We need a delivery robot for hotels: it takes food and small items from the desk or kitchen to the rooms, rides the lifts and finds its own way back to charge. The buyers lease robots to hotels and look after them, about 3,000 a year. One trip should serve up to four rooms, 5 kg each and 20 kg in all. Each guest gets at their own order only, and it opens and shuts by itself. A room's share is a carrier bag 130 x 270 mm and 250 high. Now and then one guest gets a cake box 260 mm square instead.

It has to share corridors and lifts with people, so keep it within 510 mm wide, 610 deep and 1.2 m high, and under 55 kg empty. Standing open it may take up 720 mm across at most. It should do 0.8 m/s, climb 7 degree ramps, cross 10 mm sills at lift doors and run 10 hours a charge. With the power off it must stay put on the ramp, but staff need to be able to push a dead one out of the way. It mustn't go down a stair. A spilt half-litre drink mustn't reach the electronics, and the goods space should be disinfected between trips without staff. Guests use a touch screen of 10 inches or more, standing up. One person should be able to change the battery with hand tools.

The charging dock exists already: 48 V, an infrared beacon, and two level, sprung electrodes, minus at 48 mm above the floor and plus at 66. We're a plastics and sheet-metal shop. We have no welding, and the mill can spare one setup per part at most.

# The design

**What the trip asks for**

I take 48 kg for the robot and 20 kg of goods, and calculate with 70 kg. On 7 degrees the weight pulls back with 70 x 9.81 x sin 7° = 84 N. Rolling drag of about 3% adds 21 N, and speeding up at 0.5 m/s² another 35 N. Two 140 mm wheels then need 140 x 0.07 / 2 = 4.9 N m each. Standing still on the ramp takes 2.9 N m a wheel. At 0.8 m/s the wheels turn at 109 rpm.

**Four rooms under 1.2 m**

Four compartments one above the other would give each room a plain door. But four 250 mm bags are already 1,000 mm high, and over 140 mm wheels that leaves 60 mm for floors, battery and screen. I choose two levels, 347 mm apart, each split by an upright divider. For the cake box the divider comes out together with its tray, whose groove ribs would tilt the box. At the bag's 270 mm depth, half a tray is about 145 mm wide. Under the lamp 283 mm of height is free.

Each level has two door leaves that meet in the middle and wrap round the front corners. A single hinge hidden inside the skin fails: after 60 degrees the leaf's outer edge has swung about 30 mm into the side cover. So each leaf hangs on a four-bar linkage. An arm 102 mm long turns 110 degrees and a guide link 125 mm long steers the leaf, which itself turns only about 60 degrees and ends up beside the front corner. The open doors span about 650 mm.

A self-locking worm gear motor, 1 N m rated and 1.5 peak, drives each arm in about 2.3 s. The seals should take about 0.7 N m, which I still have to test. At 1.5 N m the hinge pin pushes with 1.5 / 0.102 = 15 N. Near shut, the leaf's outer edge moves about 4.5 times slower and can nip with some 65 N, so the current limit there has to be set by a pinch test. A ring between hub and shaft slips at 1.8 N m, below the 2.5 that the gears bear, so a guest who pulls a leaf doesn't strip them. A solenoid bolt blocks the shut guide link. It is thrown by power and sprung back, so a dead robot can be emptied by hand.

**Six wheels on an uneven floor**

Two drive wheels in the middle let the robot turn on the spot, and four castors keep it upright. On a rigid base the drive wheels would hang free across a sill. Sprung drive wheels press about equally hard empty or full, so the cargo's weight goes to the castors and adds no grip. I link the wheels instead. On each side a front rocker carries the drive wheel and the front castor, and a roller on it bears the nose of a second rocker with the rear castor. The tyre's load then grows with the cargo; I estimate 155 N a tyre when full. The front rockers swing 4.5 degrees each way, which moves a tyre about 15 mm against the castors, more than the sill.

The front rockers turn on one 16 mm stainless shaft. Even if half the robot, 343 N, stood on one tyre, 99 mm outside the shaft's post, the shaft would see 34 N m / 402 mm³ = 85 MPa, and 303 yields at about 190. The rear castor arm is the harder case. It is 6 mm thick and 50 wide, less two 5.5 mm holes, so it yields at 39 x 6² / 6 x 355 MPa = 83 N m in S355. In S235 that falls to 55. I estimate 55 to 74 N m for a sill hit at full speed with a full load, so it has to be S355. Even then, 74 N m gives 316 MPa at each such hit, too much for fatigue beside the holes, so a thicker arm has to be worked out.

The wheels are bought 48 V hub motors, 8.5 N m rated, each with a spring-applied brake of 4 N m. One knob on the rear shoulder frees both brakes through Bowden cables.

**Seeing, docking, charging**

A lidar looks out of a slot between base and doors, with 270 degrees free. Two depth cameras see the floor from 0.75 m on. Over floor that they haven't seen, the robot creeps at 0.1 m/s on its cliff sensors, which lead the castors by at least 67 mm at a square edge. On the level it stops from that speed in 0.1² / (2 x 1.6) = 3 mm, plus 5 for a 0.05 s reaction.

The dock's electrodes are sprung, so mine are rigid: two nickel-plated copper strips, 84 x 12 mm, at 48 and 66 mm. A 12 Ah pack holds 576 Wh. At 55 W on average that lasts 10.5 hours.

**What the shop makes**

At 3,000 a year moulds pay for the covers. The outer ones are ABS, 3 mm thick and painted; bumpers and waist band are PC-ABS; the white parts near the ultraviolet lamps are ASA, the trays PP. Walls need draft along the mould's opening, so the bumper is split in two and the door skins open to the front.

Without welding, the frame is laser-cut sheet with clinch nuts and standoffs: a 4 mm steel base plate, 3 mm aluminium decks and two bent cabin frames. Both levels use the same frame, liner, pan and tray. Weight goes from the decks through 6 mm top plates into four posts and down to the rockers. Arms and knuckles of the doors are slices of extrusion. The few chassis blocks are sawn bar with one milling setup at most; their other holes are made in jigs.

**Spills and disinfection**

A drink lands in the tray, which still holds about 0.9 litre when tilted 7 degrees. Under it lies a closed pan with a 5 mm rim and a seal to the liner. Each level has an ultraviolet lamp and a fan. The door board reads a switch at each leaf and lights the lamp only while both are shut, and foam closes the gap between the leaves. Ultraviolet burns eyes, so the lamp's 0.17 A also runs through both switches in series, which bear 0.5 A: an open leaf cuts it, whatever the software does.

**Wiring, assembly, service**

Power and motion boards sit on the base plate, and a door board sits behind each liner. The supply and CAN bus climbs the back panels and is plugged at each level; the network and button leads run up the other side in one piece. The motors' leads leave through their hollow axles with slack for the rockers, and no wire crosses a door hinge.

The chassis is built first, then the base deck. Each door is built face down on the bench and hung on its loose cabin, and the cabins are stacked. Side covers and head are screwed on from inside with the doors open; then come back panels, top cover and closures. For a new battery, six screws free the rear hatch and two the lid behind it, and the pack slides out backwards.

**Check against the brief**

- Size: met as drawn, 459 x 549 x 1,081 mm; the wider, longer base has to stay within 510 x 610. Open: met, about 650 mm.
- Mass: met as drawn at 48 kg. The new base, its ballast, the thicker arms and the larger pack must together add less than 7, to be confirmed on the scales.
- Four rooms with bags: met. Cake box: fits with divider and tray taken out, but fills a level, so that trip serves three rooms, not four. Is that enough for you? Each guest's own order only: met while powered. With a flat battery or the key off, the doors can be pulled open. That misses the target; I drew it that way so that goods are never trapped. Would you rather have bolts that stay shut until staff free them with a key?
- 20 kg: drive and brakes have the torque. Decks and floor pans are to be load-tested.
- 0.8 m/s and 7 degrees: met on torque, 4.9 of 8.5 N m. Grip on a polished ramp is to be tested.
- 10 mm sills: to be tested. Rolling across should work. From rest with the load at the front, the tyres need friction of about 0.7, and in reverse the following castors can need more, so the robot's map marks sills as places where it plans no stop, though someone in its way can still force one. At a creep of 0.1 m/s its swing is worth only 0.1² / (2 x 9.81) = 0.5 mm of climb, so sills have to be tested at that speed too. If the tyres slip, the new base needs larger castors.
- 10 hours: 10.5 calculated with a new pack, a thin margin, to be tested. Aged to 80% it gives 8.4, a miss, so the pack needs 10 x 55 / (48 x 0.8) = 14.3 Ah.
- Holding on the ramp: met on torque, 4 N m against 2.9; the tyres also need a friction of 84 / 310 = 0.27, to be tested. Pushing a dead one: met on the level, at 21 N, though someone has to hold the knob out. Up the ramp it takes 105 N, which may tip it if applied high up: to be tried with the new base.
- Stairs: on the level, 8 mm to stop against 67 at a square edge and less at a slanting one or just after a reversal, before the castors have swung round; to be tested, also on dark carpet. At the foot of a 7 degree ramp, braking with 4 N m a wheel leaves only (114 - 84) / 70 = 0.4 m/s². From 0.3 m/s stopping would take about 120 mm there, which is why the creep is 0.1 m/s. That needs 0.1² / (2 x 0.4) = 13 mm, plus 5, against 67 less twice the castors' trail of 20, or 27, just after a reversal at a square edge, and less at a slanting one; to be tested with the ballast on board. Such places are also barred on the robot's map, but a map can be wrong.
- Spill: met in the tray. A splash through the fan's grille or the top cover's sound slots, or a spill with the tray out, is to be tested. Nose down on the ramp the bare pan holds under 0.05 litre, so cake boxes need a tray without ribs. Disinfection: the dose is to be tested, and so are the light that leaks through the 2 mm gaps round the doors and how far a leaf opens before its switch cuts the lamp.
- Screen: met, 11.6 inches, sloped 25.5 degrees, its middle 1,024 mm up. Dock contacts and battery change: met. There is no charger on board: does the dock's 48 V supply reach the pack's full charging voltage? Docking and riding lifts unaided are to be tested.

Two weak spots remain. At 1 m height a forward push of roughly 45 N may lift the rear castors, and a sideways one of about 60 N may tip the empty robot. It could fall on a child, so safety against tipping is missed as drawn. Wheels and castors must move out by the 25 mm a side left within 510, which adds 48 x 9.81 x 0.025 = 12 N, and the rockers' shaft and front castors forward. How far, and with how much ballast, has to be worked out and push-tested. And the contact strip feels only low objects in front; a bump against the doors shows only in the wheel current. Its force on a person has to be measured, and if it is too high the waist band needs a strip too.

The model that follows doesn't have the wider, longer base, its ballast, the thicker arms, the larger pack and the ribless tray yet. Its release has to wait for them, and for your answers on the cake box, the bolts and the dock.

design.py (build123d, millimetres) builds the pieces and their assembly, and ends with product, the parts list, where each made piece names the folder of its shop programs. Part 1 of 4:

FILE: design.py
"""Hotel room delivery robot: two hub-motor wheels, two cargo levels, four powered four-bar doors."""

import math
from bisect import bisect
from functools import cache

from build123d import *


# ---------------------------------------------------------------- the skin
# A row: height at the front, half width, y of the front, of the widest line and of the back,
# fullness of the front and back corners, and the angle at which the section rises to the back.
TRUNK = (
    (20, 215, -251, -30, 255, 0.52, 0.52, 0),
    (84, 217, -254, -30, 258, 0.52, 0.52, 0),
    (140, 223, -264, -30, 267, 0.53, 0.52, 0),
    (206, 228, -270, -30, 273, 0.54, 0.52, 0),
    (300, 229.5, -273, -30, 274.5, 0.54, 0.52, 0),
    (450, 229.5, -274.5, -30, 272, 0.54, 0.52, 0),
    (575, 229.5, -274.5, -30, 264, 0.54, 0.52, 0),
    (700, 229.5, -273, -30, 252, 0.54, 0.52, 0),
    (800, 229, -268, -30, 240, 0.54, 0.52, 0),
    (855, 227, -261, -30, 232, 0.55, 0.52, 0),
    (895, 221, -253, -30, 226, 0.57, 0.52, 0),
    (940, 210, -241, -30, 219, 0.61, 0.52, 0),
)
HEAD = (
    (800, 229, -268, -30, 190, 0.54, 0.45, 0),
    (855, 227, -261, -30, 175, 0.55, 0.45, 0),
    (895, 221, -253, -30, 160, 0.57, 0.45, 0),
    (930, 212.5, -244, -35, 142, 0.60, 0.45, 1),
    (945, 206, -240, -65, 110, 0.61, 0.45, 11),
    (955, 199, -237, -88, 80, 0.62, 0.48, 18.5),
    (963, 192, -234, -103, 48, 0.64, 0.55, 22.3),
    (969, 184, -230, -115, 0, 0.67, 0.67, 25.5),
)
HUMP = (
    (850, 227, -261, -30, 232.5, 0.55, 0.52, 0),
    (858, 226.5, -260, -32, 230.5, 0.55, 0.52, 0),
    (866, 223.5, -258, -48, 220, 0.55, 0.53, 0),
    (876, 220.5, -256, -70, 200, 0.55, 0.55, 0),
    (890, 217, -252, -88, 183, 0.55, 0.57, 0),
    (910, 212.5, -246, -98, 168, 0.55, 0.57, 0),
    (960, 201, -232, -105, 128, 0.55, 0.52, 0),
    (1010, 190, -220, -110, 88, 0.55, 0.48, 0),
    (1060, 178, -208, -115, 52, 0.55, 0.46, 0),
)
HALO = (
    (880, 200, -250, -74, 85, 0.6, 0.47, 25.5),
    (899.6, 204, -250, -81, 83, 0.6, 0.47, 25.5),
)

# ---------------------------------------------------------------- sizes of the covers
WALL, THIN = 3, 2.5  # outer and inner mouldings
GAP, SEAM = 0.4, 1  # between fixed covers; between the large ones
LAP = 4  # the side shells overlap each other, and reach behind the back
LEVEL = 347  # from the lower cabin to the upper one
BUMPER_Z, BUMPER_PROUD, BUMPER_JOINT = (29, 84), 4, -30
EDGE_Z, EDGE_END, EDGE_GROOVE = (34, 46), -125, 0.6  # contact strip
SKIRT_Z = 80  # the shells end behind the bumper
SLOT_Z, SLOT_END = (206, 240), 55
DOOR_Z = ((239.5, 560), (588, 930.5))
DOOR_GAP, DOOR_ROOM, DOOR_BACK, DOOR_RIM = 4, 2, -133, 12  # between the leaves; from a leaf to what stands still
BAND_Z = (DOOR_Z[0][1] + DOOR_ROOM, DOOR_Z[1][0] - DOOR_ROOM)
SHELL_FRONT, SHELL_JOINT, SHOULDER = -131, 560, 855
REAR_HALF = 142  # half the width of rear shell and hatch
DOOR_SHOULDER = ((DOOR_BACK, 860), (-186, DOOR_Z[1][1]))  # the slanted top corner of an upper leaf
NOTCH = Plane((0, -253.5, 891), (1, 0, 0), (0, -0.966, 0.259))  # on the skin, at the foot of the bevel
LIP_DEPTH, CHIN_DEPTH = 14.5, 21.5  # behind that plane: the end of the leaves' bevel, and the chin's flat
SCOOP, SCOOP_TOP, SCOOP_SEAL = ((63, 22.3, 22.5), (104, 69)), 46, (7.5, 9.5)  # the black insert; its foam border
SCREEN_TILT = HEAD[-1][7]
SCREEN = Plane((0, -115, 1023.85), (1, 0, 0), Vector(0, 0, 1).rotate(Axis.X, SCREEN_TILT))  # middle of the glass
GLASS_T, GLASS_RIM, TAPE_T, BOND_T = 2, 5, 1, 0.4
GLASS_BED = -GLASS_T - TAPE_T
DISPLAY = (257, 144)  # 11.6 inch, 16 to 9
LENS_AT, LENS_D = (-106, -87), 16
HEAD_SEAM, ARCH_FOOT, HALO_FOOT, HALO_FRONT = -23, -54, -72, -70  # the first three under the glass
PLATE_TOP = HEAD_SEAM - WALL  # display plate, under the glass
HEAD_BOSSES, HEAD_FRONT_BOSSES = ((158, -45), (158, 45), (70, 100)), ((70, -97),)
TOP_CAMERA, TOP_CAMERA_D = (0, 22, 1077.5), 38
CHIN_Z, CHIN_INSET, CHIN_HOLE, INSERT_T = (899.5, 931), 17, 2, 2
BROW_SCREWS = ((70, -203),)  # of band and chin
FACET = Plane(
    (66, -245, 186), Vector(1, 0, 0).rotate(Axis.Z, 33), Vector(0, -1, 0).rotate(Axis.X, -15).rotate(Axis.Z, 33)
)
POCKET_FLOOR = 172
PORTS, PORT_Z, PORT_D = (98, 124), 142, 17.5
SKIRT_SCREW_Z, BUMPER_SCREW_X, COVER_SCREW_X, SIDE_SCREW_Y = 62, (73, 77), 28, 97
GUSSET_SCREWS = {-1: (182, -165), 1: (188, 96)}  # hold the bumpers' wings under the base plate
GUSSET_SEAT, GUSSET_WASHER = 27.7, (12, 4.3, 1)  # their heads; a washer gives the gusset room for its draft
CORNER_LIGHT = (166, -203, 75.5)
HUMP_SCREWS = ((55, 151),)
PLINTH, BUTTON_X = (203, 884), 32  # y and height of the buttons' seat
REAR_SCREWS, REAR_SEAT = ((95, 295), (95, 470)), 222  # x and z; y
HATCH_SCREWS = ((91, 130), (91, 178))
LUG_X, LUG_Z, LUG_T, CLIP_T = 130, ((154, 295, 490), (642, 817)), 2, 0.6  # tie the side shells to the back
SIDE_SCREWS = tuple((y, z) for y in (-60, 30) for z in (320, 470))
SLOT_SCREWS, RECEIVER_AT = ((100, -118), (185, -60)), (46, -122)

# ---------------------------------------------------------------- sizes of the chassis
PLATE_Z, PLATE_T = 35, 4  # top of the base plate
TAB_FRONT, TAB_BACK, TAB_SIDE, TAB_TOP = -238, 240, 204, 72
WHEEL_D, WHEEL_W, TRACK = 140, 44, 370
AXLE_Z, AXLE_D, AXLE_FLATS, AXLE_BORE = WHEEL_D / 2, 15, 12, 7.5
BRAKE_D, LEVER_R, LEVER_X, LEVER_LUG, LEVER_SWING = 80, 57, 154.5, 26, 8  # its hand release, and the casing's lug
BOWDEN_D, BOWDEN_AT, BOWDEN_PITCH, RELEASE_PULL = 4, (138, 149), 5, 8
# On each side a front rocker carries castor and drive wheel, and its roller bears the nose of the rear castor's
# rocker. The three wheels share the load on any floor, and the body stands on the whole base between the castors
ROCKER_X, PIVOT, ROCK = 135, (-112, 80), 4.5  # y and z; the swing moves a wheel 15 up or down between the castors
REAR_PIVOT, REAR_PIVOT_D, REAR_PIVOT_L, REAR_ROCK = (48, 55), 10, 30, (-4.7, 4.8)
ROLLER_AT, ROLLER_D, ROLLER_W = (-30, PIVOT[1]), 16, 11  # track roller KR16, ISO 7063
ROLLER_STUD_D, ROLLER_STUD, ROLLER_SHANK = 6, 16, 8  # its stud: a plain shank for an H7 seat, then M6
CARRIER_W, CARRIER_Y, CARRIER_MITRE = 30, (-130, 24), 35  # square bar; the mitred nose clears the castor
CARRIER_Z = (PIVOT[1] - CARRIER_W / 2 - AXLE_Z, PIVOT[1] + CARRIER_W / 2 - AXLE_Z)  # over the axle
AXLE_SLOT, AXLE_THREAD, AXLE_DRILL = AXLE_D + 0.2, 17, 22
AXLE_SCREWS, AXLE_BLOCK = tuple((x, y) for x in (-8, 8) for y in (-16, 16)), (CARRIER_W, 46, 10)
CASTOR_ARM_T, CASTOR_ARM_SCREWS = 6, tuple((x, y) for x in (-8, 8) for y in (-126, -62))
ARM_THREAD, ARM_DRILL = 12, 15  # blind threads under the castor arms
REAR_ARM_W = 50  # over the rocker block, where the rear castor bends its arm most
PIVOT_D, ROCKER_SPACER, END_WASHER = 16, (22, 17, 33), (25, 6.4, 1.5)  # outside, bore and length
POST, POST_AT, POST_FEET = (20, 40), (128, REAR_PIVOT[0]), ((0, -12), (0, 12))
PIVOT_POST_AT = (ROCKER_X - CARRIER_W / 2 - 1 - ROCKER_SPACER[2] - POST[0] / 2, -95)  # of its screws
POST_STEP = 33  # height of the step in which the front castor swivels
ROCKER_BLOCK = (REAR_PIVOT_L - 2.3, 40, 50)
BLOCK_X = POST_AT[0] - POST[0] / 2 - 1 - ROCKER_BLOCK[0] / 2
BLOCK_SCREWS = tuple((x, y) for x in (-5.5, 5.5) for y in (-13, 13))
FORK, FORK_AT, FORK_SLOT = (15, 51, 30), (109.5, ROLLER_AT[0] + 9), (ROLLER_D + 0.2, 23)  # it is placed by its mouth
FORK_SCREWS, FORK_EYE = ((0, -29), (0, -45)), (-35.5, -6)
DAMPER_EYES = ((PIVOT_POST_AT[1], 155), (FORK_AT[1] + FORK_EYE[0], ROLLER_AT[1] + FORK_EYE[1]))  # y and z
DAMPER_L, EYE_D, EYE_L = math.dist(*DAMPER_EYES), 8, 16
DAMPER_SWING, DAMPER_STROKE = (-2.9, 3.7), (-6.7, 7.5)
DAMPER_X = PIVOT_POST_AT[0] + (POST[0] + EYE_L) / 2
TOP_PLATE_Z, DECK_Z, DECK_T = 187, 193, 3  # undersides
BUFFER_D, BUFFER_H, BUFFER_STUD, BUFFER_POST = 16, (10, 25), 8, 60  # under and over a front rocker
CASTOR_X, CASTOR_Y, CASTOR_D, CASTOR_TRAIL, CASTOR_HOLES = 112, (-170, 170), 75, 20, 32
CASTOR_H, CASTOR_ROOM = AXLE_Z + CARRIER_Z[1], (63, 66)  # room to swivel, across and along
CLIFF_AT = {"front": (122, -220), "side": (180, -118), "rear": (122, 217)}  # a floor sensor leads every wheel
CLIFF_LEAD, NECK_HOLE = 15, 16.2  # height of its leads over its seat; the hole for an M16 neck
BATTERY, BATTERY_BACK, BOX_Z, STEEL = (150, 195, 70), 212, 120.5, 2
BOX_SCREWS, LID_SCREW, LID_Y = ((91, 35), (91, 185)), (91, 154), 215
REAR_PORT_Z, REAR_RECEIVER_X, CHARGE_SOCKET_X = 106, 72, -44
CONTACT_Z, CONTACT, CONTACT_Y, CONTACT_STUD = (48, 66), (84, 12, 1.5), 260, 26
CONTACT_SCREW_X, CONTACT_SCREW_Z = 60, 59
STUD_SLEEVE, STUD_WASHER, SPRING_WASHER = (5, 3.2, THIN), (7, 3.2, 0.5), (6.2, 3.1, 0.8)  # outside, bore and length
NUT_H, RING_T = 2.4, 0.8  # M3 nut and ring terminal
SHELF_Z, SHELF_POSTS = 163, ((112, -190), (72, -148))  # top of the sensor shelf
LIDAR_AT, LIDAR_W, LIDAR_HOLES = (0, -195), 60, 44
CAMERA, CAMERA_BACK, CAMERA_HOLES = (42, 16, 14), 17.6, 28
SONAR_Y, SONAR_HOLES = -216, 34
PEG_X, PEG_D, GROMMET = 148, 7, (13, 10, 1.5)  # the base cover's pegs; flange, hole and lip of their grommets
COMPUTER, COMPUTER_Y, COMPUTER_SCREWS = (130, 120, 36), 40, ((72, -5), (72, 85))
FRONT_WAY, FRONT_WAY_AT, REAR_WAY, REAR_WAY_AT = (84, 56), (0, -78), (44, 40), (130, 160)  # for cables
POWER_BOARD, POWER_AT, MAIN_FUSE_AT = (124, 120), (0, 52), (47, 35)
MOTION_BOARD, MOTION_AT = (110, 70), (0, -62)
DOOR_BOARD, DOOR_BOARD_Z = (110, 70), 370
BOARD_T, BOARD_EDGE, BOARD_CORNER, BOARD_POST, BOARD_LEG = 1.6, 5, 3, 12, 10

# ---------------------------------------------------------------- sizes of the lower cabin; the upper one is the same
FLOOR_DECK_Z, FLOOR, CEILING, ROOF = 241, 249.5, 549.5, 555  # ROOF: underside of the frame's top
DECK_TOP, ROOF_TOP = FLOOR_DECK_Z + DECK_T, ROOF + DECK_T
CABIN_HALF, CABIN_BACK, CABIN_MOUTH, CABIN_ROUND = 192.5, 133, -128, 60
SILL = ((0, -255, 900), (184, -240, 110), (203, -131))
FRAME_X, FRAME_Y, PANEL_Y, PANEL_T = 201, (-106, 65), 140, 2
FOOT_SCREWS, PANEL_SCREWS = ((213, -92), (213, -20), (213, 52)), ((80, 151),)
NECK_POSTS = ((55, -85), (ROCKER_X, -16), (175, 30), (115, 120))
WAIST_POSTS = ((0, -185), (140, -85), (175, 30), (115, 120))
HEAD_SCREWS, LINER_SCREWS, LAMP_SCREWS, PAN_SCREWS = ((140, -85), (140, 25)), ((40, -165),), ((135, 80),), ((100, -30),)
GRILLE_D, GRILLE_PITCH = 10, 16  # seven holes in the liner's back, in front of the fan
PAN_RIM, PAN_GAP, PAN_SEAL = 5, 4, (5.5, 6)  # its upstand; to the liner; thickness and height of the seal there
SPRUE_AT = (0, -30)  # of liner, pan and tray
LINER_WAY, DECK_WAY = 9, 12  # to the screws of the side shells, and to the computer's nuts
FAN_Z, FAN, FAN_HOLES = 480, (60, 15), 50
FAN_SEAL = (76, 62, 10.5)  # outside, inside and thickness; squeezed by a sixth
TRAY, TRAY_H, DIVIDER_T = (170, -210, 126), 30, 3

# ---------------------------------------------------------------- sizes of the right-hand door linkage
SHAFT_AT, HINGE_AT, LINK_PIN_AT, LINK_PIVOT_AT = (182, -142), (118, -222), (48, -222), (152, -152)
ARM_SWING, LINK_SWING, LEAF_SWING = 110, 104, 50
ARM_Z, ARM_H, END_PLAY = 300, 150, 0.3
SHAFT_D, SHAFT_L, SHAFT_TOP = 8, 252, 539
HINGE_D, HINGE_L, HINGE_SEAT, BUSH_WALL, CROSS_PIN = 6, 36, 20, 1, 3
RUNNING, TIGHT = 0.04, 0.02  # off a shaft that turns in plain bushes; off the seat of a pressed pin
JAMB_H, JAMB_SCREWS = (38, 70), (-96, -84)
JAMB_FLAT, JAMB_COVER_T, JAMB_COVER_H = 9, 2, 84  # the cover's seat, from the shaft
DOOR_DROP = 12  # a door comes off the motor's shaft and the link's pin
KNUCKLE_H, KNUCKLE_SCREWS, KNUCKLE_FOOT, PAD_Y = 22, (14, 27), 4.5, -232
KNUCKLE_Z = (ARM_Z - 1 - END_PLAY - KNUCKLE_H, ARM_Z + ARM_H + 1, 516.5)  # under the arm, over it, at the link
JAMB_Z = (ARM_Z - 1 - JAMB_H[0], ARM_Z + ARM_H + 1 + END_PLAY)
HUB_D, HUB_L, HUB_BORE, HUB_FLAT, HUB_SCREW = 14, 30, 6, 2.5, 23.5  # bore and flat of the motor's D shaft
HUB_Z = SHAFT_TOP - HUB_L / 2  # the door shaft ends on the shoulder in the hub
SLIP_BORE, SLIP_L = 9.5, 10  # seat of the tolerance ring
SEAL_W, SEAL_T = 6, 5.5  # foam on the right leaf, which the left one squeezes to the gap
ARM_PINS = (25, 125)
LINK_Z, LINK_T, LINK_W, MAGNET_AT = 540, 4, 16, 85
PIVOT_SPACER, PIVOT_SLEEVE = (10, 4.2, 10), (HINGE_D, 4.2, 6)  # outside, bore and length
SWITCH_AT = (MAGNET_AT - 8, -7)  # along and across the shut link: the magnet lies under the reed's end
BOLT_D, BOLT_STROKE, LOCK_NOSE, LOCK_HOLES = 5, 5, 9, ((-13.5, 0), (13.5, 0))
LOCK_D, LOCK_H, LOCK_FLANGE = 16, 14, (36, 18, 2)  # its height over the roof; the flange lies under it
BOLT_AT = (65, (LINK_W + BOLT_D) / 2 + 0.8)  # in the way of the shut link
LINK_L = math.dist(LINK_PIN_AT, LINK_PIVOT_AT)
LINK_ANGLE = math.degrees(math.atan2(LINK_PIN_AT[1] - LINK_PIVOT_AT[1], LINK_PIN_AT[0] - LINK_PIVOT_AT[0]))
LEAF_SCREWS = (*((x, z) for x in (22, 158) for z in (272, 390, 500)), (100, 257), (100, 500))
MOTOR_HOLES = tuple((x, y) for x in (-25, 8) for y in (-9, 9))  # 46 x 32 worm gearbox

# ---------------------------------------------------------------- cable tie mounts on the right
BASE_TIES = ((50, -18), (0, -135), (25, -135), (12, 160), (125, -62), (75, -62))
POST_TIE, ROCKER_TIE = (PIVOT_POST_AT[0] - POST[0] / 2, -108, 110), (99, 80)
BOX_TIE, BOX_FLOOR_TIES = (BATTERY[0] / 2 + 4, 135, 150), tuple((x, 115, BOX_Z - STEEL) for x in (0, 62))
PANEL_TIES = ((72, 300), (72, 425), (72, 510), (45, 470))
ROOF_TIES = {"front": (108, -125), "middle": (104, -25), "side": (164, -8), "corner": (98, 78), "back": (35, 114)}
CAMERA_TIE, SONAR_TIE = (36, -148), (72, -172)  # on the sensor shelf, and under it
HEAD_TIES, LAMP_LEAD = ((11, 80),), (70, 80)


def row_at(rows, z):
    """The row at height z, on curves that pass through the given rows and never overshoot them."""
    rates = [[(v - u) / (b[0] - a[0]) for u, v in zip(a, b)] for a, b in zip(rows, rows[1:])]
    inner = [[2 * p * q / (p + q) if p * q > 0 else 0 for p, q in zip(a, b)] for a, b in zip(rates, rates[1:])]
    slopes = [rates[0], *inner, rates[-1]]
    k = min(max(bisect([r[0] for r in rows], z) - 1, 0), len(rows) - 2)
    h = rows[k + 1][0] - rows[k][0]
    t = (z - rows[k][0]) / h
    weights = ((1 + 2 * t) * (1 - t) ** 2, t * t * (3 - 2 * t), t * (1 - t) ** 2 * h, t * t * (t - 1) * h)
    return [
        sum(w * v for w, v in zip(weights, column)) for column in zip(rows[k], rows[k + 1], slopes[k], slopes[k + 1])
    ]


def corner(t, full):
    """A point on a full, rounded corner that runs from (0, 1) to (1, 0)."""
    weights = [math.comb(4, k) * t**k * (1 - t) ** (4 - k) for k in range(5)]
    handles = (0, full, 0.98, 1, 1)
    return sum(w * h for w, h in zip(weights, handles)), sum(w * h for w, h in zip(weights, handles[::-1]))


def on_row(row, turn):
    """The point of a row at turn 0 (front), 1 (side) to 2 (back)."""
    z, half, front, wide, back, full_front, full_back, rise = row
    u, v = corner(turn, full_front) if turn <= 1 else corner(2 - turn, full_back)
    y = wide + v * ((front if turn <= 1 else back) - wide)
    return Vector(half * u, y, z + (y - front) * math.tan(math.radians(rise)))


def section(rows, z, inset=0.0):
    """The closed outline at height z, inset square to the skin."""
    row, below, above = (row_at(rows, z + step) for step in (0, -0.5, 0.5))
    up = Vector(0, 0, 1).rotate(Axis.X, row[7])
    points, turns = [], [k / 6 for k in range(13)]
    for turn in turns:
        out = (on_row(row, turn + 0.001) - on_row(row, turn - 0.001)).cross(up).normalized()
        climb = on_row(above, turn) - on_row(below, turn)
        point = on_row(row, turn) - out * inset * math.hypot(1, climb.dot(out) / climb.dot(up))
        points.append(Vector(point.X if 0 < turn < 2 else 0, point.Y, point.Z))
    ends = [Vector(4 * full * (row[1] - inset), 0, 0) for full in (row[5], -row[6])]
    right = Edge.make_spline(points, ends, parameters=turns, scale=False)
    left = Edge.make_spline([Vector(-p.X, p.Y, p.Z) for p in points[::-1]], ends[::-1], parameters=turns, scale=False)
    return Wire([right, left])


@cache
def hull(rows, inset, z0, z1):
    """The solid inside the skin between two heights, less an even inset."""
    numbered = [(k, row[0]) for k, row in enumerate(rows)]
    first, last = (
        min((k / 200 for k in range(-60, 200 * len(rows) - 199)), key=lambda s: abs(row_at(numbered, s)[1] - z))
        for z in (z0, z1)
    )
    count = max(4, round(2.5 * (last - first)))
    heights = [z0, *(row_at(numbered, first + (last - first) * k / count)[1] for k in range(1, count)), z1]
    return Solid.make_loft([section(rows, z, inset) for z in heights])


def skin_y(x, z, inset=0.0, back=False, rows=TRUNK):
    """The y of the skin at x and z, at the front or at the back."""
    edge = section(rows, z, inset).edges().sort_by(Axis.X)[-1]
    near, far = float(back), 0.5
    for _ in range(20):
        middle = (near + far) / 2
        near, far = (middle, far) if (edge @ middle).X < abs(x) else (near, middle)
    return round((edge @ near).Y, 1)


# ---------------------------------------------------------------- features
X, Y, Z = Vector(1, 0, 0), Vector(0, 1, 0), Vector(0, 0, 1)
TOP, FRONT, SIDE = Plane.XY, Plane.XZ, Plane.YZ  # FRONT looks towards -y, so its heights are -y
CLEAR = {2.9: 3.2, 3: 3.4, 3.5: 4, 4: 4.5, 5: 5.5, 6: 6.6}  # clearance holes
PILOT = {2.9: 2.3, 3.5: 2.8}  # holes for thread-forming screws
CLINCH = {3: 4.2, 4: 5.4, 5: 6.4}  # holes for self-clinching nuts


def slope(degrees):
    return math.tan(math.radians(degrees))


def both(points):
    """Points on the right, and their twins on the left."""
    return [(side * p[0], *p[1:]) for p in points for side in ((1, -1) if p[0] else (1,))]


def mirrored(half):
    """A whole outline from its right half."""
    return [*half, *((-p[0], *p[1:]) for p in half[::-1] if p[0])]


def oblong(u0, u1, v0, v1, r=0.0):
    return [(u0, v0, r), (u1, v0, r), (u1, v1, r), (u0, v1, r)]


def rounds(corners):
    """Start, middle and end of the round at each corner (u, v, radius)."""
    for before, here, after in zip([corners[-1], *corners], corners, [*corners[1:], corners[0]]):
        at, r = Vector(*here[:2]), here[2] if len(here) > 2 else 0
        a, b = ((Vector(*p[:2]) - at).normalized() for p in (before, after))
        half = math.radians(a.get_angle(b)) / 2
        middle = at + (a + b).normalized() * r * (1 / math.sin(half) - 1) if r else None
        yield at + a * r / math.tan(half), middle, at + b * r / math.tan(half)


def outline(corners):
    """A closed wire through corners (u, v) or (u, v, radius)."""
    arcs, edges = list(rounds(corners)), []
    for (start, middle, end), following in zip(arcs, [*arcs[1:], arcs[0]]):
        if middle is not None:
            edges.append(Edge.make_three_point_arc(start, middle, end))
        if (following[0] - end).length > 1e-6:
            edges.append(Edge.make_line(end, following[0]))
    return Wire(edges)


def grown(corners, by):
    """The corners of an outline that is larger all round."""
    points, out = [Vector(*p[:2]) for p in corners], []
    sense = math.copysign(1, sum(a.cross(b).Z for a, b in zip(points, [*points[1:], points[0]])))
    for k, at in enumerate(points):
        a, b = (at - points[k - 1]).normalized(), (points[(k + 1) % len(points)] - at).normalized()
        moved = at + (a + b).cross(Z) * sense * by / (1 + a.dot(b))
        r = corners[k][2] if len(corners[k]) > 2 else 0
        out.append((moved.X, moved.Y, r and max(r + by * math.copysign(1, a.cross(b).Z * sense), 0.5)))
    return out


def prism(plane, corners, start, end, draft=0.0):
    """An outline carried from one height over its plane to another; with draft it narrows on the way."""
    first = plane.offset(start) * outline(corners)
    if not draft:
        return Solid.extrude(Face(first), plane.z_dir * (end - start))
    return Solid.make_loft(
        [first, plane.offset(end) * outline(grown(corners, -abs(end - start) * slope(draft)))], ruled=True
    )


def block(x0, x1, y0, y1, z0, z1, r=0.0):
    return prism(TOP, oblong(x0, x1, y0, y1, r), z0, z1)


def peg(at, way, d, length, flare=0.0):
    """A round from a point along a way; with flare it widens."""
    plane = Plane(at, z_dir=way)
    if flare:
        return Solid.make_cone(d / 2, d / 2 + length * slope(flare), length, plane)
    return Solid.make_cylinder(d / 2, length, plane)


def boss(at, way, screw, length):
    """A cored screw boss, from its seat towards the wall that carries it."""
    return peg(at, way, 2 * screw + 0.5, length, 0.7) - peg(at, way, PILOT[screw], length, -0.55)


def turned(profile):
    """A solid of revolution about z, from corners (radius, z)."""
    return Solid.revolve(Face(FRONT * outline(profile)), 360, Axis.Z)


def cut(*solids):
    add(list(solids), mode=Mode.SUBTRACT)


def holes(places, way, d, depth):
    cut(*(peg(at, way, d, depth) for at in places))


def level(points, z):
    return [(x, y, z) for x, y in points]


# ---------------------------------------------------------------- covers
def well(at, way, float_z=0):
    """A screw well whose floor bears on a seat: its cup, and the hollow with the hole or upright slot."""
    floor, under = Vector(at) + way * WALL, Vector(at) - way
    hole = peg(under, way, CLEAR[4], 5)
    if float_z:
        with BuildSketch(Plane(under, Z, way)) as slot:
            SlotCenterToCenter(2 * float_z, CLEAR[4])
        hole = Solid.extrude(slot.sketch.face(), way * 5)
    return peg(at, way, 14, 70, 1), peg(floor, way, 9.5, 70, 1) + hole


def ring(z0, z1, inset0, inset1, rows=TRUNK):
    """A short, straight-sided stretch of the skin."""
    return Solid.make_loft([section(rows, z0, inset0), section(rows, z1, inset1)], ruled=True)


def on_screen(t, h):
    """The y and z of a point t up the slope of the glass and h over it."""
    return tuple(SCREEN.from_local_coords((0, t, h)))[1:]


def under_glass(y, h):
    """The y and z of the point at y that lies h over the glass."""
    (y0, z0), (y1, z1) = on_screen(0, h), on_screen(1, h)
    return y, z0 + (y - y0) * (z1 - z0) / (y1 - y0)


def handed(part):
    """The left-hand twin of a right-hand piece."""
    with BuildPart() as twin:
        mirror(part, about=Plane.YZ)
    return twin.part


def notch(by):
    """The bevelled scoop in the top of the upper leaves, grown by a wall."""
    outer = mirrored([(71, -6, 24), (117, 68)])
    inner = mirrored([(63, 23, 24), (104, 68)])
    return Solid.make_loft([NOTCH.offset(h) * outline(grown(o, by)) for o, h in ((outer, 4), (inner, -16))], ruled=True)


def behind_notch(depth):
    """All that lies deeper than this behind the plane of the scoop."""
    return prism(NOTCH, oblong(-300, 300, -800, 300), -depth, -800)


def leaf_screws(storey):
    """The middles of the pads by which an inner panel is screwed to its skin."""
    return [(x, skin_y(x, z + storey * LEVEL, DOOR_RIM + 1.6), z + storey * LEVEL) for x, z in LEAF_SCREWS]


def trunk(inset, z0=SLOT_Z[1]):
    """The body inside the skin, less an inset, for a cover that begins at the height z0."""
    return hull(TRUNK, inset, *((40, 600) if z0 < SLOT_Z[1] else (230, 938)))


@cache
def door_skin(storey):
    (z0, z1), edge = DOOR_Z[storey], DOOR_GAP / 2
    back = [(*DOOR_SHOULDER[0], 60), (*DOOR_SHOULDER[1], 3)] if storey else [(DOOR_BACK, z1)]
    rim_end, fall = (-200, 0.9) if storey else (-152, 1.3)
    side_view = [(-280, z0 + 1.3), (DOOR_BACK, z0), *back, (-280, z1 - fall)]
    inside_rims = [
        (-280, z0 + 1.3 + THIN), (-152, z0 + THIN), (-152, z0 - 5), (-100, z0 - 5), (-100, z1 + 5),
        (rim_end, z1 + 5), (rim_end, z1 - THIN), (-280, z1 - fall - THIN),
    ]
    room = trunk(WALL) & prism(SIDE, inside_rims, -20, 300)
    room = room.cut(prism(TOP, [(-30, -290), (edge + 2.8, -290), (edge + 2, -200), (-30, -90)], z0 - 9, z1 + 9))
    room = room.cut(*(boss(Vector(at) - Y * 3.5, -Y, 2.9, 20) for at in leaf_screws(storey)))
    outer = trunk(0)
    if storey:
        outer -= notch(0)
        outer = outer.fillet(4, [edge for edge in outer.edges() if 880 < (edge @ 0.5).Z < z1 and (edge @ 0.5).Y < -240])
    with BuildPart() as skin:
        add(outer & prism(SIDE, side_view, -20, 300))
        cut(prism(TOP, [(-30, -290), (edge + 0.2, -290), (edge - 0.6, -200), (-30, -90)], z0 - 9, z1 + 9))
        cut(room - notch(4.5) if storey else room)
        cut(trunk(DOOR_RIM) & behind_notch(LIP_DEPTH) if storey else trunk(DOOR_RIM))
    return skin.part


@cache
def door_panel(storey):
    rise, inset = storey * LEVEL, DOOR_RIM + GAP
    pads = [
        oblong(79, 130, KNUCKLE_Z[0] - 8 + rise, KNUCKLE_Z[1] + 30 + rise, 7),
        oblong(36, 88, KNUCKLE_Z[2] - 5 + rise, KNUCKLE_Z[2] + 27 + rise, 6),
    ]
    seats = [(x, PAD_Y, z + rise) for x, z in knuckle_screws()]
    with BuildPart() as panel:
        add(trunk(inset) & block(7, 300, -300, -160, DOOR_Z[storey][0] + 2, CEILING - 0.5 + rise))
        cut(trunk(inset + THIN).cut(*(prism(FRONT, pad, -PAD_Y, 275, -3) for pad in pads)))
        cut(*(prism(FRONT, grown(pad, -THIN), THIN - PAD_Y, 275, -3) for pad in pads))
        add([peg(Vector(at) - Y * 10, Y, 7.5, 9, 0.7) for at in seats])
        add([peg(Vector(at) + Y * 3.5, -Y, 7.5, 7) for at in leaf_screws(storey)])
        holes(seats, -Y, PILOT[3.5], 11)
        holes([Vector(at) + Y * 5 for at in leaf_screws(storey)], -Y, CLEAR[2.9], 10)
    return panel.part


def knuckle_screws():
    """The x and z of the screws that hold a leaf's three knuckles."""
    xs = ([HINGE_AT[0] - d for d in KNUCKLE_SCREWS],) * 2 + ([LINK_PIN_AT[0] + d for d in KNUCKLE_SCREWS],)
    return [(x, z + KNUCKLE_H / 2) for row, z in zip(xs, KNUCKLE_Z) for x in row]


def make_lower_right_door():
    return door_skin(0)


def make_lower_left_door():
    return handed(door_skin(0))


def make_upper_right_door():
    return door_skin(1)


def make_upper_left_door():
    return handed(door_skin(1))


def make_lower_right_panel():
    return door_panel(0)


def make_lower_left_panel():
    return handed(door_panel(0))


def make_upper_right_panel():
    return door_panel(1)


def make_upper_left_panel():
    return handed(door_panel(1))


def make_door_seal(storey):
    """The upper one turns in along the scoop's bevel, as far as the scoop's seal."""
    z0, z1 = DOOR_Z[storey][0] + 1.5, 890 if storey else DOOR_Z[0][1] - 1.5
    heights = [z0 + (z1 - z0) * k / 6 for k in range(7)]
    outer = [(skin_y(0, z, 0.6), z) for z in heights]
    inner = [(skin_y(0, z, 0.6 + SEAL_W), z) for z in (*heights[:-1], z1 - 3 * storey)]
    bevel = [tuple(NOTCH.from_local_coords((0, v, 1 - LIP_DEPTH)))[1:] for v in (18.6, 8.5)] * storey
    with BuildPart() as seal:
        with BuildSketch(SIDE):
            with BuildLine():
                Spline(outer)
                Spline(inner)
                Line(outer[0], inner[0])
                Polyline(outer[-1], *bevel, inner[-1])
            make_face()
        extrude(amount=SEAL_T / 2, both=True)
    return seal.part


@cache
def seam_y(z):
    """The y of the inside of the skin at the seam between a side shell and the back."""
    return skin_y(REAR_HALF, z, WALL, back=True)


def along_seam(plan, z0, z1):
    """An outline carried up the inside of the right-hand seam."""
    heights = [z0 + (z1 - z0) * k / 8 for k in range(9)]
    return Solid.make_loft([Pos(REAR_HALF, seam_y(z), z) * outline(plan) for z in heights])


def lug_seat(z):
    """The middle of the clip nut on a right-hand lug, on the face that the back is screwed to."""
    return LUG_X, seam_y(z) - 0.8, z


def seam_lug(z):
    """A forked lug for a clip nut, open towards the middle."""
    x, y, root = LUG_X, lug_seat(z)[1] - CLIP_T, REAR_HALF + 5.3
    plan = [(x - 8, y - 0.15), (root, y + 0.12), (root + 4, y - LUG_T - 0.17), (x - 8, y - LUG_T + 0.15)]
    rear_view = [(x - 8, 7.5), (root + 4, 8), (root + 4, -8), (x - 8, -7.5), (x - 8, -2.7), (x + 3, -2.5, 2.4)]
    rear_view += [(x + 3, 2.5, 2.4), (x - 8, 2.7)]
    return Pos(Z=z) * (prism(TOP, plan, -10, 10) & prism(FRONT, rear_view, -y - 1, 5 - y))


@cache
def side_shell(storey):
    z0, z1 = (SHELL_JOINT + SEAM / 2, SHOULDER - SEAM) if storey else (SKIRT_Z, SHELL_JOINT + LAP)
    side_view, seats = [(-140, z1), (300, z1), (300, z0), (-140, z0)], []
    if not storey:
        seats = [(TAB_SIDE, y, SKIRT_SCREW_Z) for y in (SIDE_SCREW_Y, -SIDE_SCREW_Y)]
        tongues = [p for _, y, _ in seats for p in ((y + 18, z0), (y + 14, 50, 5), (y - 14, 50, 5), (y - 18, z0))]
        slot = [
            (SHELL_FRONT, z0), (SHELL_FRONT, SLOT_Z[0]), (SLOT_END, SLOT_Z[0], 8),
            (SLOT_END, SLOT_Z[1], 8), (-140, SLOT_Z[1]),
        ]
        side_view = [*side_view[:3], *tongues, *slot]
    jamb = (max(z0 - 5, 225), z1 + 5)
    bevel = [(190, -150), (190, SHELL_FRONT - 0.5), (219, SHELL_FRONT), (232, -106), (240, -150)]
    behind_bevel = [(207.5, -150), (207.5, SHELL_FRONT + 2.8), (217.2, SHELL_FRONT + 3), (229.3, -104.6), (240, -150)]
    bosses = [boss((FRAME_X, y, z + storey * LEVEL), X, 3.5, 40) for y, z in SIDE_SCREWS]
    ribs = [
        prism(FRONT, [(115, z - 0.45), (230, z - 1.5), (230, z + 1.5), (115, z + 0.45)], -300, -70)
        for z in (350 + storey * 310, 460 + storey * 310)
    ]
    ribs = [rib - trunk(11, z0) for rib in ribs]
    wells = [well(at, X) for at in seats]
    tongue = along_seam([(-8, -1.8), (12, -2.1), (12, 15), (-8, 15)], z0 - 2, z1 + 2)
    tongue = tongue.cut(*(prism(SIDE, oblong(150, 300, z - 13, z + 13), LUG_X, 170, 2) for z in LUG_Z[storey]))
    rebate = along_seam([(-8, -0.1 - GAP), (0, -GAP), (0, 15), (-8, 15)], z0 - 2, z1 + 2)
    inset, lap_end = (WALL + (-GAP if storey else GAP)) / 2, -100 - storey * SEAM
    lap = ring(SHELL_JOINT - LAP, SHELL_JOINT + LAP + SEAM, inset, inset) & block(0, 300, lap_end, 300, 500, 600)
    inside = [prism(TOP, behind_bevel, *jamb), *tongue.solids(), *bosses, *ribs, *(cup for cup, _ in wells)]
    with BuildPart() as shell:
        add(trunk(0, z0) & prism(SIDE, side_view, REAR_HALF - LAP, 300))
        if not storey:
            skin = shell.faces().filter_by(GeomType.BSPLINE).edges()
            fillet([e for e in skin if SLOT_Z[0] - 1 < (e @ 0.5).Z < SLOT_Z[1] + 1 and (e @ 0.5).Y < 100], THIN)
        cut(prism(TOP, bevel, *jamb))
        cut(trunk(WALL, z0).cut(*inside))
        cut(rebate)
        cut(lap if storey else block(100, 250, -150, 290, SHELL_JOINT - SEAM / 2, 600) - lap)
        add([seam_lug(z) for z in LUG_Z[storey]])
        for _, hollow in wells:
            cut(hollow)
    return shell.part


def make_lower_right_shell():
    return side_shell(0)


def make_lower_left_shell():
    return handed(side_shell(0))


def make_upper_right_shell():
    return side_shell(1)


def make_upper_left_shell():
    return handed(side_shell(1))


def rear_seats():
    return [(x, REAR_SEAT, z + rise) for x, z in both(REAR_SCREWS) for rise in (0, LEVEL)]


def hatch_seats():
    return [(x, LID_Y + STEEL, z) for x, z in both(HATCH_SCREWS)]


def lug_seats(z0, z1):
    return both([lug_seat(z) for heights in LUG_Z for z in heights if z0 < z < z1])


def rear_cover(z0, z1, seats, openings, sleeves=()):
    """A stretch of the back, with its vents and screw wells, whose slots take up shrinkage"""
    wells = [well(at, Y, 1) for at in (*seats, *lug_seats(z0, z1))]
    with BuildPart() as cover:
        add(trunk(0, z0) & block(SEAM - REAR_HALF, REAR_HALF - SEAM, 150, 300, z0, z1))
        cut(trunk(WALL, z0).cut(*sleeves, *(cup for cup, _ in wells)))
        cut(*(hollow for _, hollow in wells), *openings)
    return cover.part


def vents(x, z, count):
    return [prism(FRONT, oblong(x - 32, x + 32, z + 10 * k - 2, z + 10 * k + 2, 1.9), -300, -200) for k in range(count)]


def make_rear_shell():
    return rear_cover(
        SLOT_Z[1], SHOULDER - SEAM, rear_seats(), [*vents(0, FAN_Z - 40, 6), *vents(0, FAN_Z + LEVEL - 40, 6)]
    )


def make_service_hatch():
    necks = [peg(at, Y, d, 100, 1) for at, d in zip(rear_necks(LID_Y), (16, 16, 22))]
    ports = both([((PORTS[1] - PORTS[0]) / 2, LID_Y + STEEL + 27, REAR_PORT_Z)])
    sleeves, horns = ([peg(at, Y, d, 30, 3) for at in ports] for d in (PORT_D + 3, PORT_D))
    return rear_cover(BUMPER_Z[1] + SEAM, SLOT_Z[1] - SEAM, hatch_seats(), [*vents(0, 200, 3), *necks, *horns], sleeves)


def pocket(by):
    """The faceted scoop round the right-hand depth camera, grown by a wall."""
    corners = []
    for z, x, y, tip in ((POCKET_FLOOR - by, 94, -237, 148), (210, 86, -232, 171)):
        on_facet = FACET.origin + FACET.y_dir * (z - FACET.origin.Z) / FACET.y_dir.Z
        nose, heel = (on_facet + FACET.x_dir * (at - on_facet.X) / FACET.x_dir.X for at in (14, x))
        plan = [(nose.X, -300), tuple(nose)[:2], tuple(heel)[:2], (tip, y), (tip + 25, -300)]
        corners.append(TOP.offset(z) * outline(grown(plan, by * 0.9)))
    return Solid.make_loft(corners, ruled=True).rotate(Axis(FACET.origin, X), 1)


def make_base_cover():
    under_top = [
        (-100, SLOT_Z[0] + 0.3 - WALL), (-260.7, SLOT_Z[0] - 1.2 - WALL),
        (-277, POCKET_FLOOR), (-300, POCKET_FLOOR), (-300, 0), (-100, 0),
    ]
    front_view = mirrored([(46, 50, 5), (52, SKIRT_Z), (300, SKIRT_Z), (300, 225)])
    wells = [well((x, TAB_FRONT, SKIRT_SCREW_Z), -Y) for x in (COVER_SCREW_X, -COVER_SCREW_X)]
    pane = oblong(-18, 18, -5.5, 5.5, 5.4)
    window = Solid.make_loft(
        [Pos(Y=y) * (FACET * outline(grown(pane, by))) for y, by in ((-0.5, 2.3), (1.8, 0.1), (7, 0))], ruled=True
    )
    ports = both([(x, -243, PORT_Z) for x in PORTS])
    sleeves = [peg(at, -Y, PORT_D + 3, 30, 1) for at in ports]
    pegs = [  # crossed ribs that plug into the sensor shelf's grommets, as far as their shoulders
        prism(FRONT, oblong(x - w, x + w, PORT_Z - h, PORT_Z + h), ahead - SONAR_Y, 260, -0.6)
        for x in (PEG_X, -PEG_X)
        for w, h, ahead in ((PEG_D / 2, 0.7, -6), (0.6, PEG_D / 2, -6), (0.9, PEG_D, GROMMET[2]))
    ]
    outer = trunk(0, SKIRT_Z) & prism(
        SIDE, [(300, SLOT_Z[0] + 4), (-300, SLOT_Z[0] - 1.55), (-300, 0), (300, 0)], -300, 300
    )
    nose = prism(SIDE, [(-259.7, 210), (-280, POCKET_FLOOR), (-300, 210)], -60, 60)
    outer = outer.cut(nose, pocket(0), pocket(0).mirror(SIDE))
    outer = outer.fillet(WALL, [edge for edge in outer.edges() if (edge @ 0.5).Z > POCKET_FLOOR - 10])
    with BuildPart() as cover:
        add(outer & prism(FRONT, front_view, GAP - SHELL_FRONT, 300))
        cut(
            (trunk(WALL, SKIRT_Z) & prism(SIDE, under_top, -300, 300)).cut(
                pocket(WALL), pocket(WALL).mirror(SIDE), *sleeves, *pegs, *(cup for cup, _ in wells)
            )
        )
        cut(window, window.mirror(SIDE), *(hollow for _, hollow in wells))
        cut(*(peg(at, -Y, PORT_D - 0.5, 30, 1) for at in ports))
        fillet([e for e in cover.edges(Select.LAST) if e.geom_type == GeomType.BSPLINE], 1.2)
        cut(
            prism(
                TOP,
                mirrored([(LIDAR_W / 2 + 0.7, LIDAR_AT[1] - LIDAR_W / 2 - 0.7, 3), (LIDAR_W / 2 + 1.7, -120)]),
                198,
                210,
            )
        )
    return cover.part


def make_slot_liner():
    """Floor and back wall of the lidar slot. The wall stays inside the lidar's blind quarter."""
    wall = mirrored([(74, -112, 10), (236, SLOT_END + 12), (236, 300)])
    floor = mirrored(
        [
            (LIDAR_W / 2 + 0.7, LIDAR_AT[1] + LIDAR_W / 2 + 0.7),
            (LIDAR_W / 2 + 1.1, SHELL_FRONT),
            (232, SHELL_FRONT),
            (232, 80),
        ]
    )
    under = SLOT_Z[0] - THIN
    with BuildPart() as liner:
        add(prism(TOP, floor, under, SLOT_Z[0]))
        add(prism(TOP, wall, SLOT_Z[0], SLOT_Z[1] + 0.5, 0.6))
        cut(prism(TOP, grown(wall, -THIN), under - 1, SLOT_Z[1] + 2, -0.6))
        add(ring(190, 250, WALL + 0.3, WALL + 2.2), mode=Mode.INTERSECT)
        add([boss((x, y, DECK_Z + DECK_T), Z, 2.9, under - DECK_Z - DECK_T) for x, y in both(SLOT_SCREWS)])
        holes(level(both([RECEIVER_AT]), 200), Z, 12, 7)
    return liner.part


def light_notch(draft=0):
    return prism(FRONT, [(150, 92), (172, 72.5, 14), (240, 72.5), (240, 92)], 135, 300, draft)


def bumper(way, seat_y, screw_x, openings):
    z0, z1 = BUMPER_Z
    wells = [well((x, seat_y, SKIRT_SCREW_Z), Y * way) for x in (screw_x, -screw_x)]
    joint = BUMPER_JOINT + way * GAP / 2

    def drafted(inset, over):
        """The ring on this side of the joint, with flats that give its ends their draft"""
        plans = []
        for z in (z0 - 5, z1 + 5):
            x = row_at(TRUNK, z)[1] - inset - 0.15
            plans.append(
                TOP.offset(z) * outline(mirrored([(x, joint - way * over), (x - 330 * slope(0.6), joint + way * 330)]))
            )
        return ring(z0 - 3 - over, z1 + 3 + over, inset, inset) & Solid.make_loft(plans, ruled=True)

    (x, y), top = GUSSET_SCREWS[way], PLATE_Z - PLATE_T - GUSSET_WASHER[2]
    face = [(y + way * run, top + run * slope(0.55)) for run in (-9, 131)]
    side_view = [(face[0][0], 0), *face, (face[1][0], 0)]
    plan = [(x - 8, y - way * 10), (x - 10, y + way * 130), (240, y + way * 130), (240, y - way * 10)]
    gusset = prism(SIDE, side_view, 0, 300) & prism(TOP, plan, 20, 40)
    slot = prism(TOP, mirrored([(2.7, y - way * 10), (2.3, y + way * 2.5, 2.2)]), 20, top + 1)
    with BuildPart() as half:
        add(
            drafted(-BUMPER_PROUD, 0) & prism(
                FRONT, oblong(-300, 300, z0 - 2.5, z1 + 2.5), -joint, -joint - way * 320, 0.55
            )
        )
        crown = half.faces().sort_by(Axis.Z)[-1]
        fillet([edge for edge in crown.edges() if abs((edge @ 0.5).Y - joint) > 1], 2)
        cut(drafted(WALL - BUMPER_PROUD, 1).cut(gusset, gusset.mirror(SIDE), *(cup for cup, _ in wells)))
        cut(*(hollow for _, hollow in wells), *openings, Pos(X=x) * slot, Pos(X=-x) * slot)
    return half.part


def edge_bed():
    """The floor of the bumper's groove for the contact edge."""
    inset = EDGE_GROOVE - BUMPER_PROUD
    return ring(BUMPER_Z[0] - 3, BUMPER_Z[1] + 3, inset, inset)


def make_front_bumper():
    lead_hole = peg((0, -240, sum(EDGE_Z) / 2), -Y, 8, 30)
    groove = prism(FRONT, grown(oblong(-300, 300, *EDGE_Z), GAP), -EDGE_END - SEAM, 280, -0.55) - edge_bed()
    return bumper(-1, TAB_FRONT, BUMPER_SCREW_X[0], [light_notch(), light_notch().mirror(SIDE), groove + lead_hole])


def make_rear_bumper():
    return bumper(1, TAB_BACK, BUMPER_SCREW_X[1], [prism(FRONT, oblong(-49, 49, 37, 77, 5), -300, -245)])


def make_contact_edge():
    crown = zip((EDGE_Z[0], sum(EDGE_Z) / 2, EDGE_Z[1]), (1.5, 4.2, 1.8))
    with BuildPart() as edge:
        add(Solid.make_loft([section(TRUNK, z, -BUMPER_PROUD - proud) for z, proud in crown]))
        cut(block(-300, 300, EDGE_END, 300, 0, 100))
        cut(edge_bed())
    return edge.part


@cache
def make_right_light_lens():
    with BuildPart() as lens:
        add(ring(70, 87, -BUMPER_PROUD - 1.8, -BUMPER_PROUD) & light_notch(0.6))
        cut(prism(SIDE, [(-100, 86.4), (-300, 84), (-300, 95), (-100, 95)], 0, 300))
        ledge = light_place(1) * block(-12, 12, -25, 5, -15, 0, 2)
        cut(ring(68, 88, -3.1, -0.7) - ledge)
    return lens.part


def make_left_light_lens():
    return handed(make_right_light_lens())

def brow(z0, z1, seat, outer, inner, back):
    """A rim over a cabin's mouth, with a top flange and two bosses that stand on the frame."""
    with BuildPart() as rim:
        add(outer & prism(TOP, oblong(-300, 300, -300, back), z0, z1, 1))
        cut(
            (inner & block(-300, 300, -300, 0, z0 - 1, z1 - THIN)).cut(
                *(boss((x, y, seat), Z, 3.5, 40) for x, y in both(BROW_SCREWS))
            )
        )
        cut(prism(TOP, mirrored([(150, -192, 40), (212, -120)]), z0, z1 + 1))
    return rim.part


def make_waist_band():
    z0, z1 = BAND_Z
    return brow(z0, z1, ROOF_TOP, *(ring(z0 - 2, z1 + 2, 1.1 + by, 1.8 + by) for by in (0, THIN)), SHELL_FRONT - 1)


@cache
def chin_moulding():
    z0, z1 = CHIN_Z
    walls = [ring(z0 - 2, z1 + 2, CHIN_INSET + by, CHIN_INSET + by) & behind_notch(CHIN_DEPTH + by) for by in (0, THIN)]
    return brow(z0, z1, ROOF_TOP + LEVEL, *walls, -164)


def chin_holes():
    """A row of small holes beside each slanted edge of the black insert."""
    row = [(82 + 3.5 * k, 26 + 4 * k) for k in range(5)]
    return [NOTCH.from_local_coords((x, v, -CHIN_DEPTH)) for x, v in both(row)]


def make_chin():
    with BuildPart() as chin:
        add(chin_moulding())
        holes(chin_holes(), -NOTCH.z_dir, CHIN_HOLE, THIN)
    return chin.part


def scoop(by, thickness):
    """A sheet of the black insert's outline, grown all round but at the top."""
    return prism(TOP, grown(mirrored(SCOOP), by), 0, thickness) & block(-150, 150, 0, SCOOP_TOP, 0, thickness)


def make_black_insert():
    with BuildPart() as insert:
        add(scoop(0, INSERT_T))
    return insert.part


def make_scoop_seal():
    """The shut leaves' bevels squeeze it by a quarter, which closes the upper cabin to dust and light."""
    width, thickness = SCOOP_SEAL
    with BuildPart() as seal:
        add(scoop(width, thickness))
        cut(scoop(0, thickness))
    return seal.part


def head_hull(inset):
    return hull(HEAD, inset, 845, HEAD[-1][0])


def glass_outline(inset):
    """The rim of the head's flat face, drawn in by an inset, about the middle of the glass."""
    _, half, front, _, back, full, _, rise = HEAD[-1]
    reach = (back - front) / 2 / math.cos(math.radians(rise))
    return section(tuple((z, half, -reach, 0, reach, full, full, 0) for z in (0, 1)), 0, inset)


def over_glass(wire, h0, h1):
    return Solid.extrude(Face(SCREEN.offset(h0) * wire), SCREEN.z_dir * (h1 - h0))


def in_head(points, h):
    return [SCREEN.from_local_coords((x, t, h)) for x, t in points]


def make_head_surround():
    up, heel, foot = SCREEN.z_dir, DOOR_SHOULDER[1][0], DOOR_Z[1][1] + DOOR_ROOM
    side_view = [
        (-300, foot), (heel - 5, foot), (heel, foot + 5 * slope(SCREEN_TILT)),
        (*under_glass(-183, HEAD_SEAM), 30), on_screen(250, HEAD_SEAM), on_screen(250, 20), (-300, 1000),
    ]
    bosses = [
        boss(at, up, 3.5, 30)
        for at in (*in_head(both(HEAD_BOSSES), HEAD_SEAM - GAP), *in_head(both(HEAD_FRONT_BOSSES), PLATE_TOP))
    ]
    room = head_hull(WALL) & prism(SCREEN, oblong(-300, 300, -300, 300), -150, GLASS_BED - THIN)
    camera = Vector(TOP_CAMERA)
    with BuildPart() as surround:
        add(head_hull(0) & prism(SIDE, side_view, -300, 300))
        cut(room - peg(camera - Z * THIN, Z, TOP_CAMERA_D + 1, 8, 35))
        add([post & prism(SCREEN, oblong(-300, 300, -300, 300), -50, GLASS_BED - 1) for post in bosses])
        cut(over_glass(glass_outline(GLASS_RIM - 1), GLASS_BED, 5))
        cut(prism(SCREEN, oblong(-137, 137, -77, 81, 4), -10, 5), peg(in_head([LENS_AT], -10)[0], up, 10, 15))
        cut(peg(camera, Z, TOP_CAMERA_D + 0.4, 6, 28))
        cut(peg(camera - up * 12, up, 22, 24))
    return surround.part


def make_glass_tape():
    """Bonds and seals the glass to the surround, and the display's frame to the glass."""
    w, h = DISPLAY
    with BuildPart() as tape:
        extrude(Face(glass_outline(GLASS_RIM)), TAPE_T, dir=Z)
        cut(block(-w / 2, w / 2, -h / 2, h / 2, 0, TAPE_T, 1))
        holes(level([LENS_AT], 0), Z, LENS_D + 1, TAPE_T)
    return tape.part


def arch_foot(by):
    """The side view of the arch's rear and lower edge, moved off it by a gap."""
    return [(-113 + by, SHOULDER), (*under_glass(-111 + by, ARCH_FOOT - by), 30 - by)]


def make_head_arch():
    (y0, _), (y1, z1) = DOOR_SHOULDER
    knee = (*under_glass(-183 + GAP, HEAD_SEAM - GAP), 30 - GAP)
    front_edge = [knee, (y1 + GAP, z1 + DOOR_ROOM + 1.5), (y0 + 7, SHOULDER)]
    side_view = [*arch_foot(0), on_screen(250, ARCH_FOOT), on_screen(250, HEAD_SEAM - GAP), *front_edge]
    with BuildPart() as arch:
        add(head_hull(0) & prism(SIDE, side_view, -300, 300))
        flange = prism(SCREEN, mirrored([(300, 300), (300, -58), (146, -58), (146, 88, 20)]), PLATE_TOP, 10, -2)
        cut(head_hull(WALL) - flange)
        holes(in_head(both(HEAD_BOSSES), -30), SCREEN.z_dir, CLEAR[3.5], 10)
        cut(prism(SCREEN, oblong(-22, 22, 80, 164, 8), PLATE_TOP - 0.5, 0))
    return arch.part


def make_halo_lens():
    (z0, *_), (z1, *_) = HALO
    with BuildPart() as halo:
        add(
            ring(z0, z1 + 1, 0, 0, HALO) & prism(
                SIDE,
                [
                    under_glass(HALO_FRONT, ARCH_FOOT),
                    on_screen(250, ARCH_FOOT),
                    on_screen(250, -90),
                    under_glass(HALO_FRONT + 30, -90),
                ],
                -300,
                300,
            )
        )
        cut(ring(z0 + 2.8, z1 + 2, THIN, THIN, HALO))
        cut(ring(z0 - 2, z0 + 5, 24, 25, HALO))
    return halo.part


def make_halo_strip():
    z = HALO[0][0] + 2.8
    with BuildPart() as strip:
        add(ring(z, z + 2.2, 8, 8.6, HALO) & block(-300, 300, HALO_FRONT + 25, 300, 900, 1100))
        cut(ring(z - 1, z + 3, 16, 17, HALO))
    return strip.part


def make_top_cover():
    step = [
        under_glass(HALO_FRONT - GAP, ARCH_FOOT - GAP),
        under_glass(HALO_FRONT + 14, HALO_FOOT - GAP),
        on_screen(300, HALO_FOOT - GAP),
    ]
    wells = [well((x, y, ROOF_TOP + LEVEL), Z) for x, y in both(HUMP_SCREWS)]
    y, z = PLINTH
    plinth = oblong(-52, 52, y - 30, y + 17, 16)
    with BuildPart() as cover:
        add(hull(HUMP, 0, 850, 1060) & prism(SIDE, [*arch_foot(GAP), *step, (300, SHOULDER)], -300, 300))
        add(prism(TOP, plinth, z, SHOULDER + 3, -5))  # seat of the three buttons
        cut(
            (
                hull(HUMP, WALL, 850, 1060) + prism(TOP, grown(plinth, -WALL), z - WALL, SHOULDER - 2, -5)
            ).cut(*(cup for cup, _ in wells))
        )
        cut(*(hollow for _, hollow in wells))
        holes(both([(x, y, z + 1) for x in (BUTTON_X, 0)]), -Z, NECK_HOLE, 6)
        cut(*(block(x - 1.6, x + 1.6, 103, 112, 960, 1010, 1.5) for x in range(-36, 37, 8)))  # sound slots
    return cover.part


# ---------------------------------------------------------------- cabin mouldings
def cabin_room(by):
    """The cargo space, open to the front and below, grown by a wall."""
    room = prism(
        TOP,
        grown(oblong(-CABIN_HALF, CABIN_HALF, -400, CABIN_BACK, CABIN_ROUND), by),
        DECK_TOP + 0.5 - (0 if by else 1),
        CEILING + by,
        1,
    )
    return room.fillet(12 + by, room.faces().sort_by(Axis.Z)[-1].edges())


def grille_holes():
    middle = Vector(0, CABIN_BACK, FAN_Z)
    return [middle, *(middle + (X * GRILLE_PITCH).rotate(Axis.Y, 60 * k) for k in range(6))]


@cache
def liner_moulding():
    visor = mirrored([(122, -228, 60), (168, -196, 20), (168, CABIN_MOUTH), (300, CABIN_MOUTH), (300, 300)])
    fixings, pivots = both([*LINER_SCREWS, *LAMP_SCREWS]), both([LINK_PIVOT_AT])
    with BuildPart() as liner:
        add((cabin_room(THIN) - cabin_room(0)) & prism(TOP, visor, 200, 600))
        add([peg(at, -Z, 10, WALL + 1, 2) for at in level(fixings, ROOF)])
        add(peg((*SPRUE_AT, ROOF), -Z, 6.2, WALL + 1, 2))
        # the divider's groove
        add([prism(TOP, oblong(x - 0.8, x + 0.8, -215, 55), CEILING + 1, CEILING - 12, 1) for x in (-2.7, 2.7)])
        holes(level(fixings, CEILING), Z, CLEAR[4], 6)
        cut(*(by_link(side, BOLT_AT) * prism(TOP, grown(lock_flange(), 0.7), -10, 0) for side in (1, -1)))
        holes(both([(SHAFT_AT[0] + MOTOR_HOLES[0][1], SHAFT_AT[1] - MOTOR_HOLES[0][0], CEILING - 2)]), Z, 7, 6)
        holes(level([*pivots, *both(HEAD_SCREWS), (-LAMP_LEAD[0], LAMP_LEAD[1])], CEILING), Z, 11, 4)
    return liner.part


def make_cabin_liner():
    with BuildPart() as liner:
        add(liner_moulding())
        holes([(-210, y, z) for y, z in SIDE_SCREWS], X, LINER_WAY, 420)
        holes(grille_holes(), -Y, GRILLE_D, 10)
    return liner.part


def pan_back():
    """The right half of the floor pan's outline inside the liner."""
    half = CABIN_HALF - PAN_GAP
    return [(half, SILL[-1][1]), (half, CABIN_BACK - PAN_GAP, CABIN_ROUND - PAN_GAP)]


def make_pan_seal():
    (thickness, height), plan, top = PAN_SEAL, mirrored(pan_back()), FLOOR + PAN_RIM
    with BuildPart() as seal:
        add(prism(TOP, grown(plan, thickness), DECK_TOP, top, 3))
        cut(prism(TOP, plan, DECK_TOP, top, 3))
        add(block(-300, 300, SILL[-1][1] + 0.6, 300, top - height, top), mode=Mode.INTERSECT)
    return seal.part


def make_floor_pan():
    """A closed dish: its rim keeps a spill away from the decks."""
    plan, top = mirrored([*SILL, *pan_back()]), FLOOR + PAN_RIM
    ribs = [
        block(x - 0.8, x + 0.8, -225 + abs(x) * 0.25, 95, DECK_TOP, FLOOR - 1)
        for x in (-160, -125, -84, -25, 25, 84, 125, 160)
    ]
    with BuildPart() as pan:
        add(prism(TOP, plan, DECK_TOP, top, 3))
        cut(prism(TOP, grown(plan, -THIN), top, FLOOR, 3))
        cut(prism(TOP, grown(plan, -THIN), DECK_TOP - 1, FLOOR - THIN, 3))
        add(
            [
                *ribs,
                peg((*SPRUE_AT, DECK_TOP), Z, 6.2, 4, 2),
                *(peg(at, Z, 13, 4, 3) for at in level(both(PAN_SCREWS), DECK_TOP)),
            ]
        )
        # keeps the tray from sliding
        add(prism(TOP, oblong(-70, 70, TRAY[1] - 2.5, TRAY[1] + 0.5, 1.2), FLOOR, FLOOR + 2, 10))
        cut(*(peg(at, Z, 8.6, 5, 3) for at in level(both(PAN_SCREWS), DECK_TOP + WALL)))
        holes(level(both(PAN_SCREWS), DECK_TOP), Z, CLEAR[4], 5)
    return pan.part
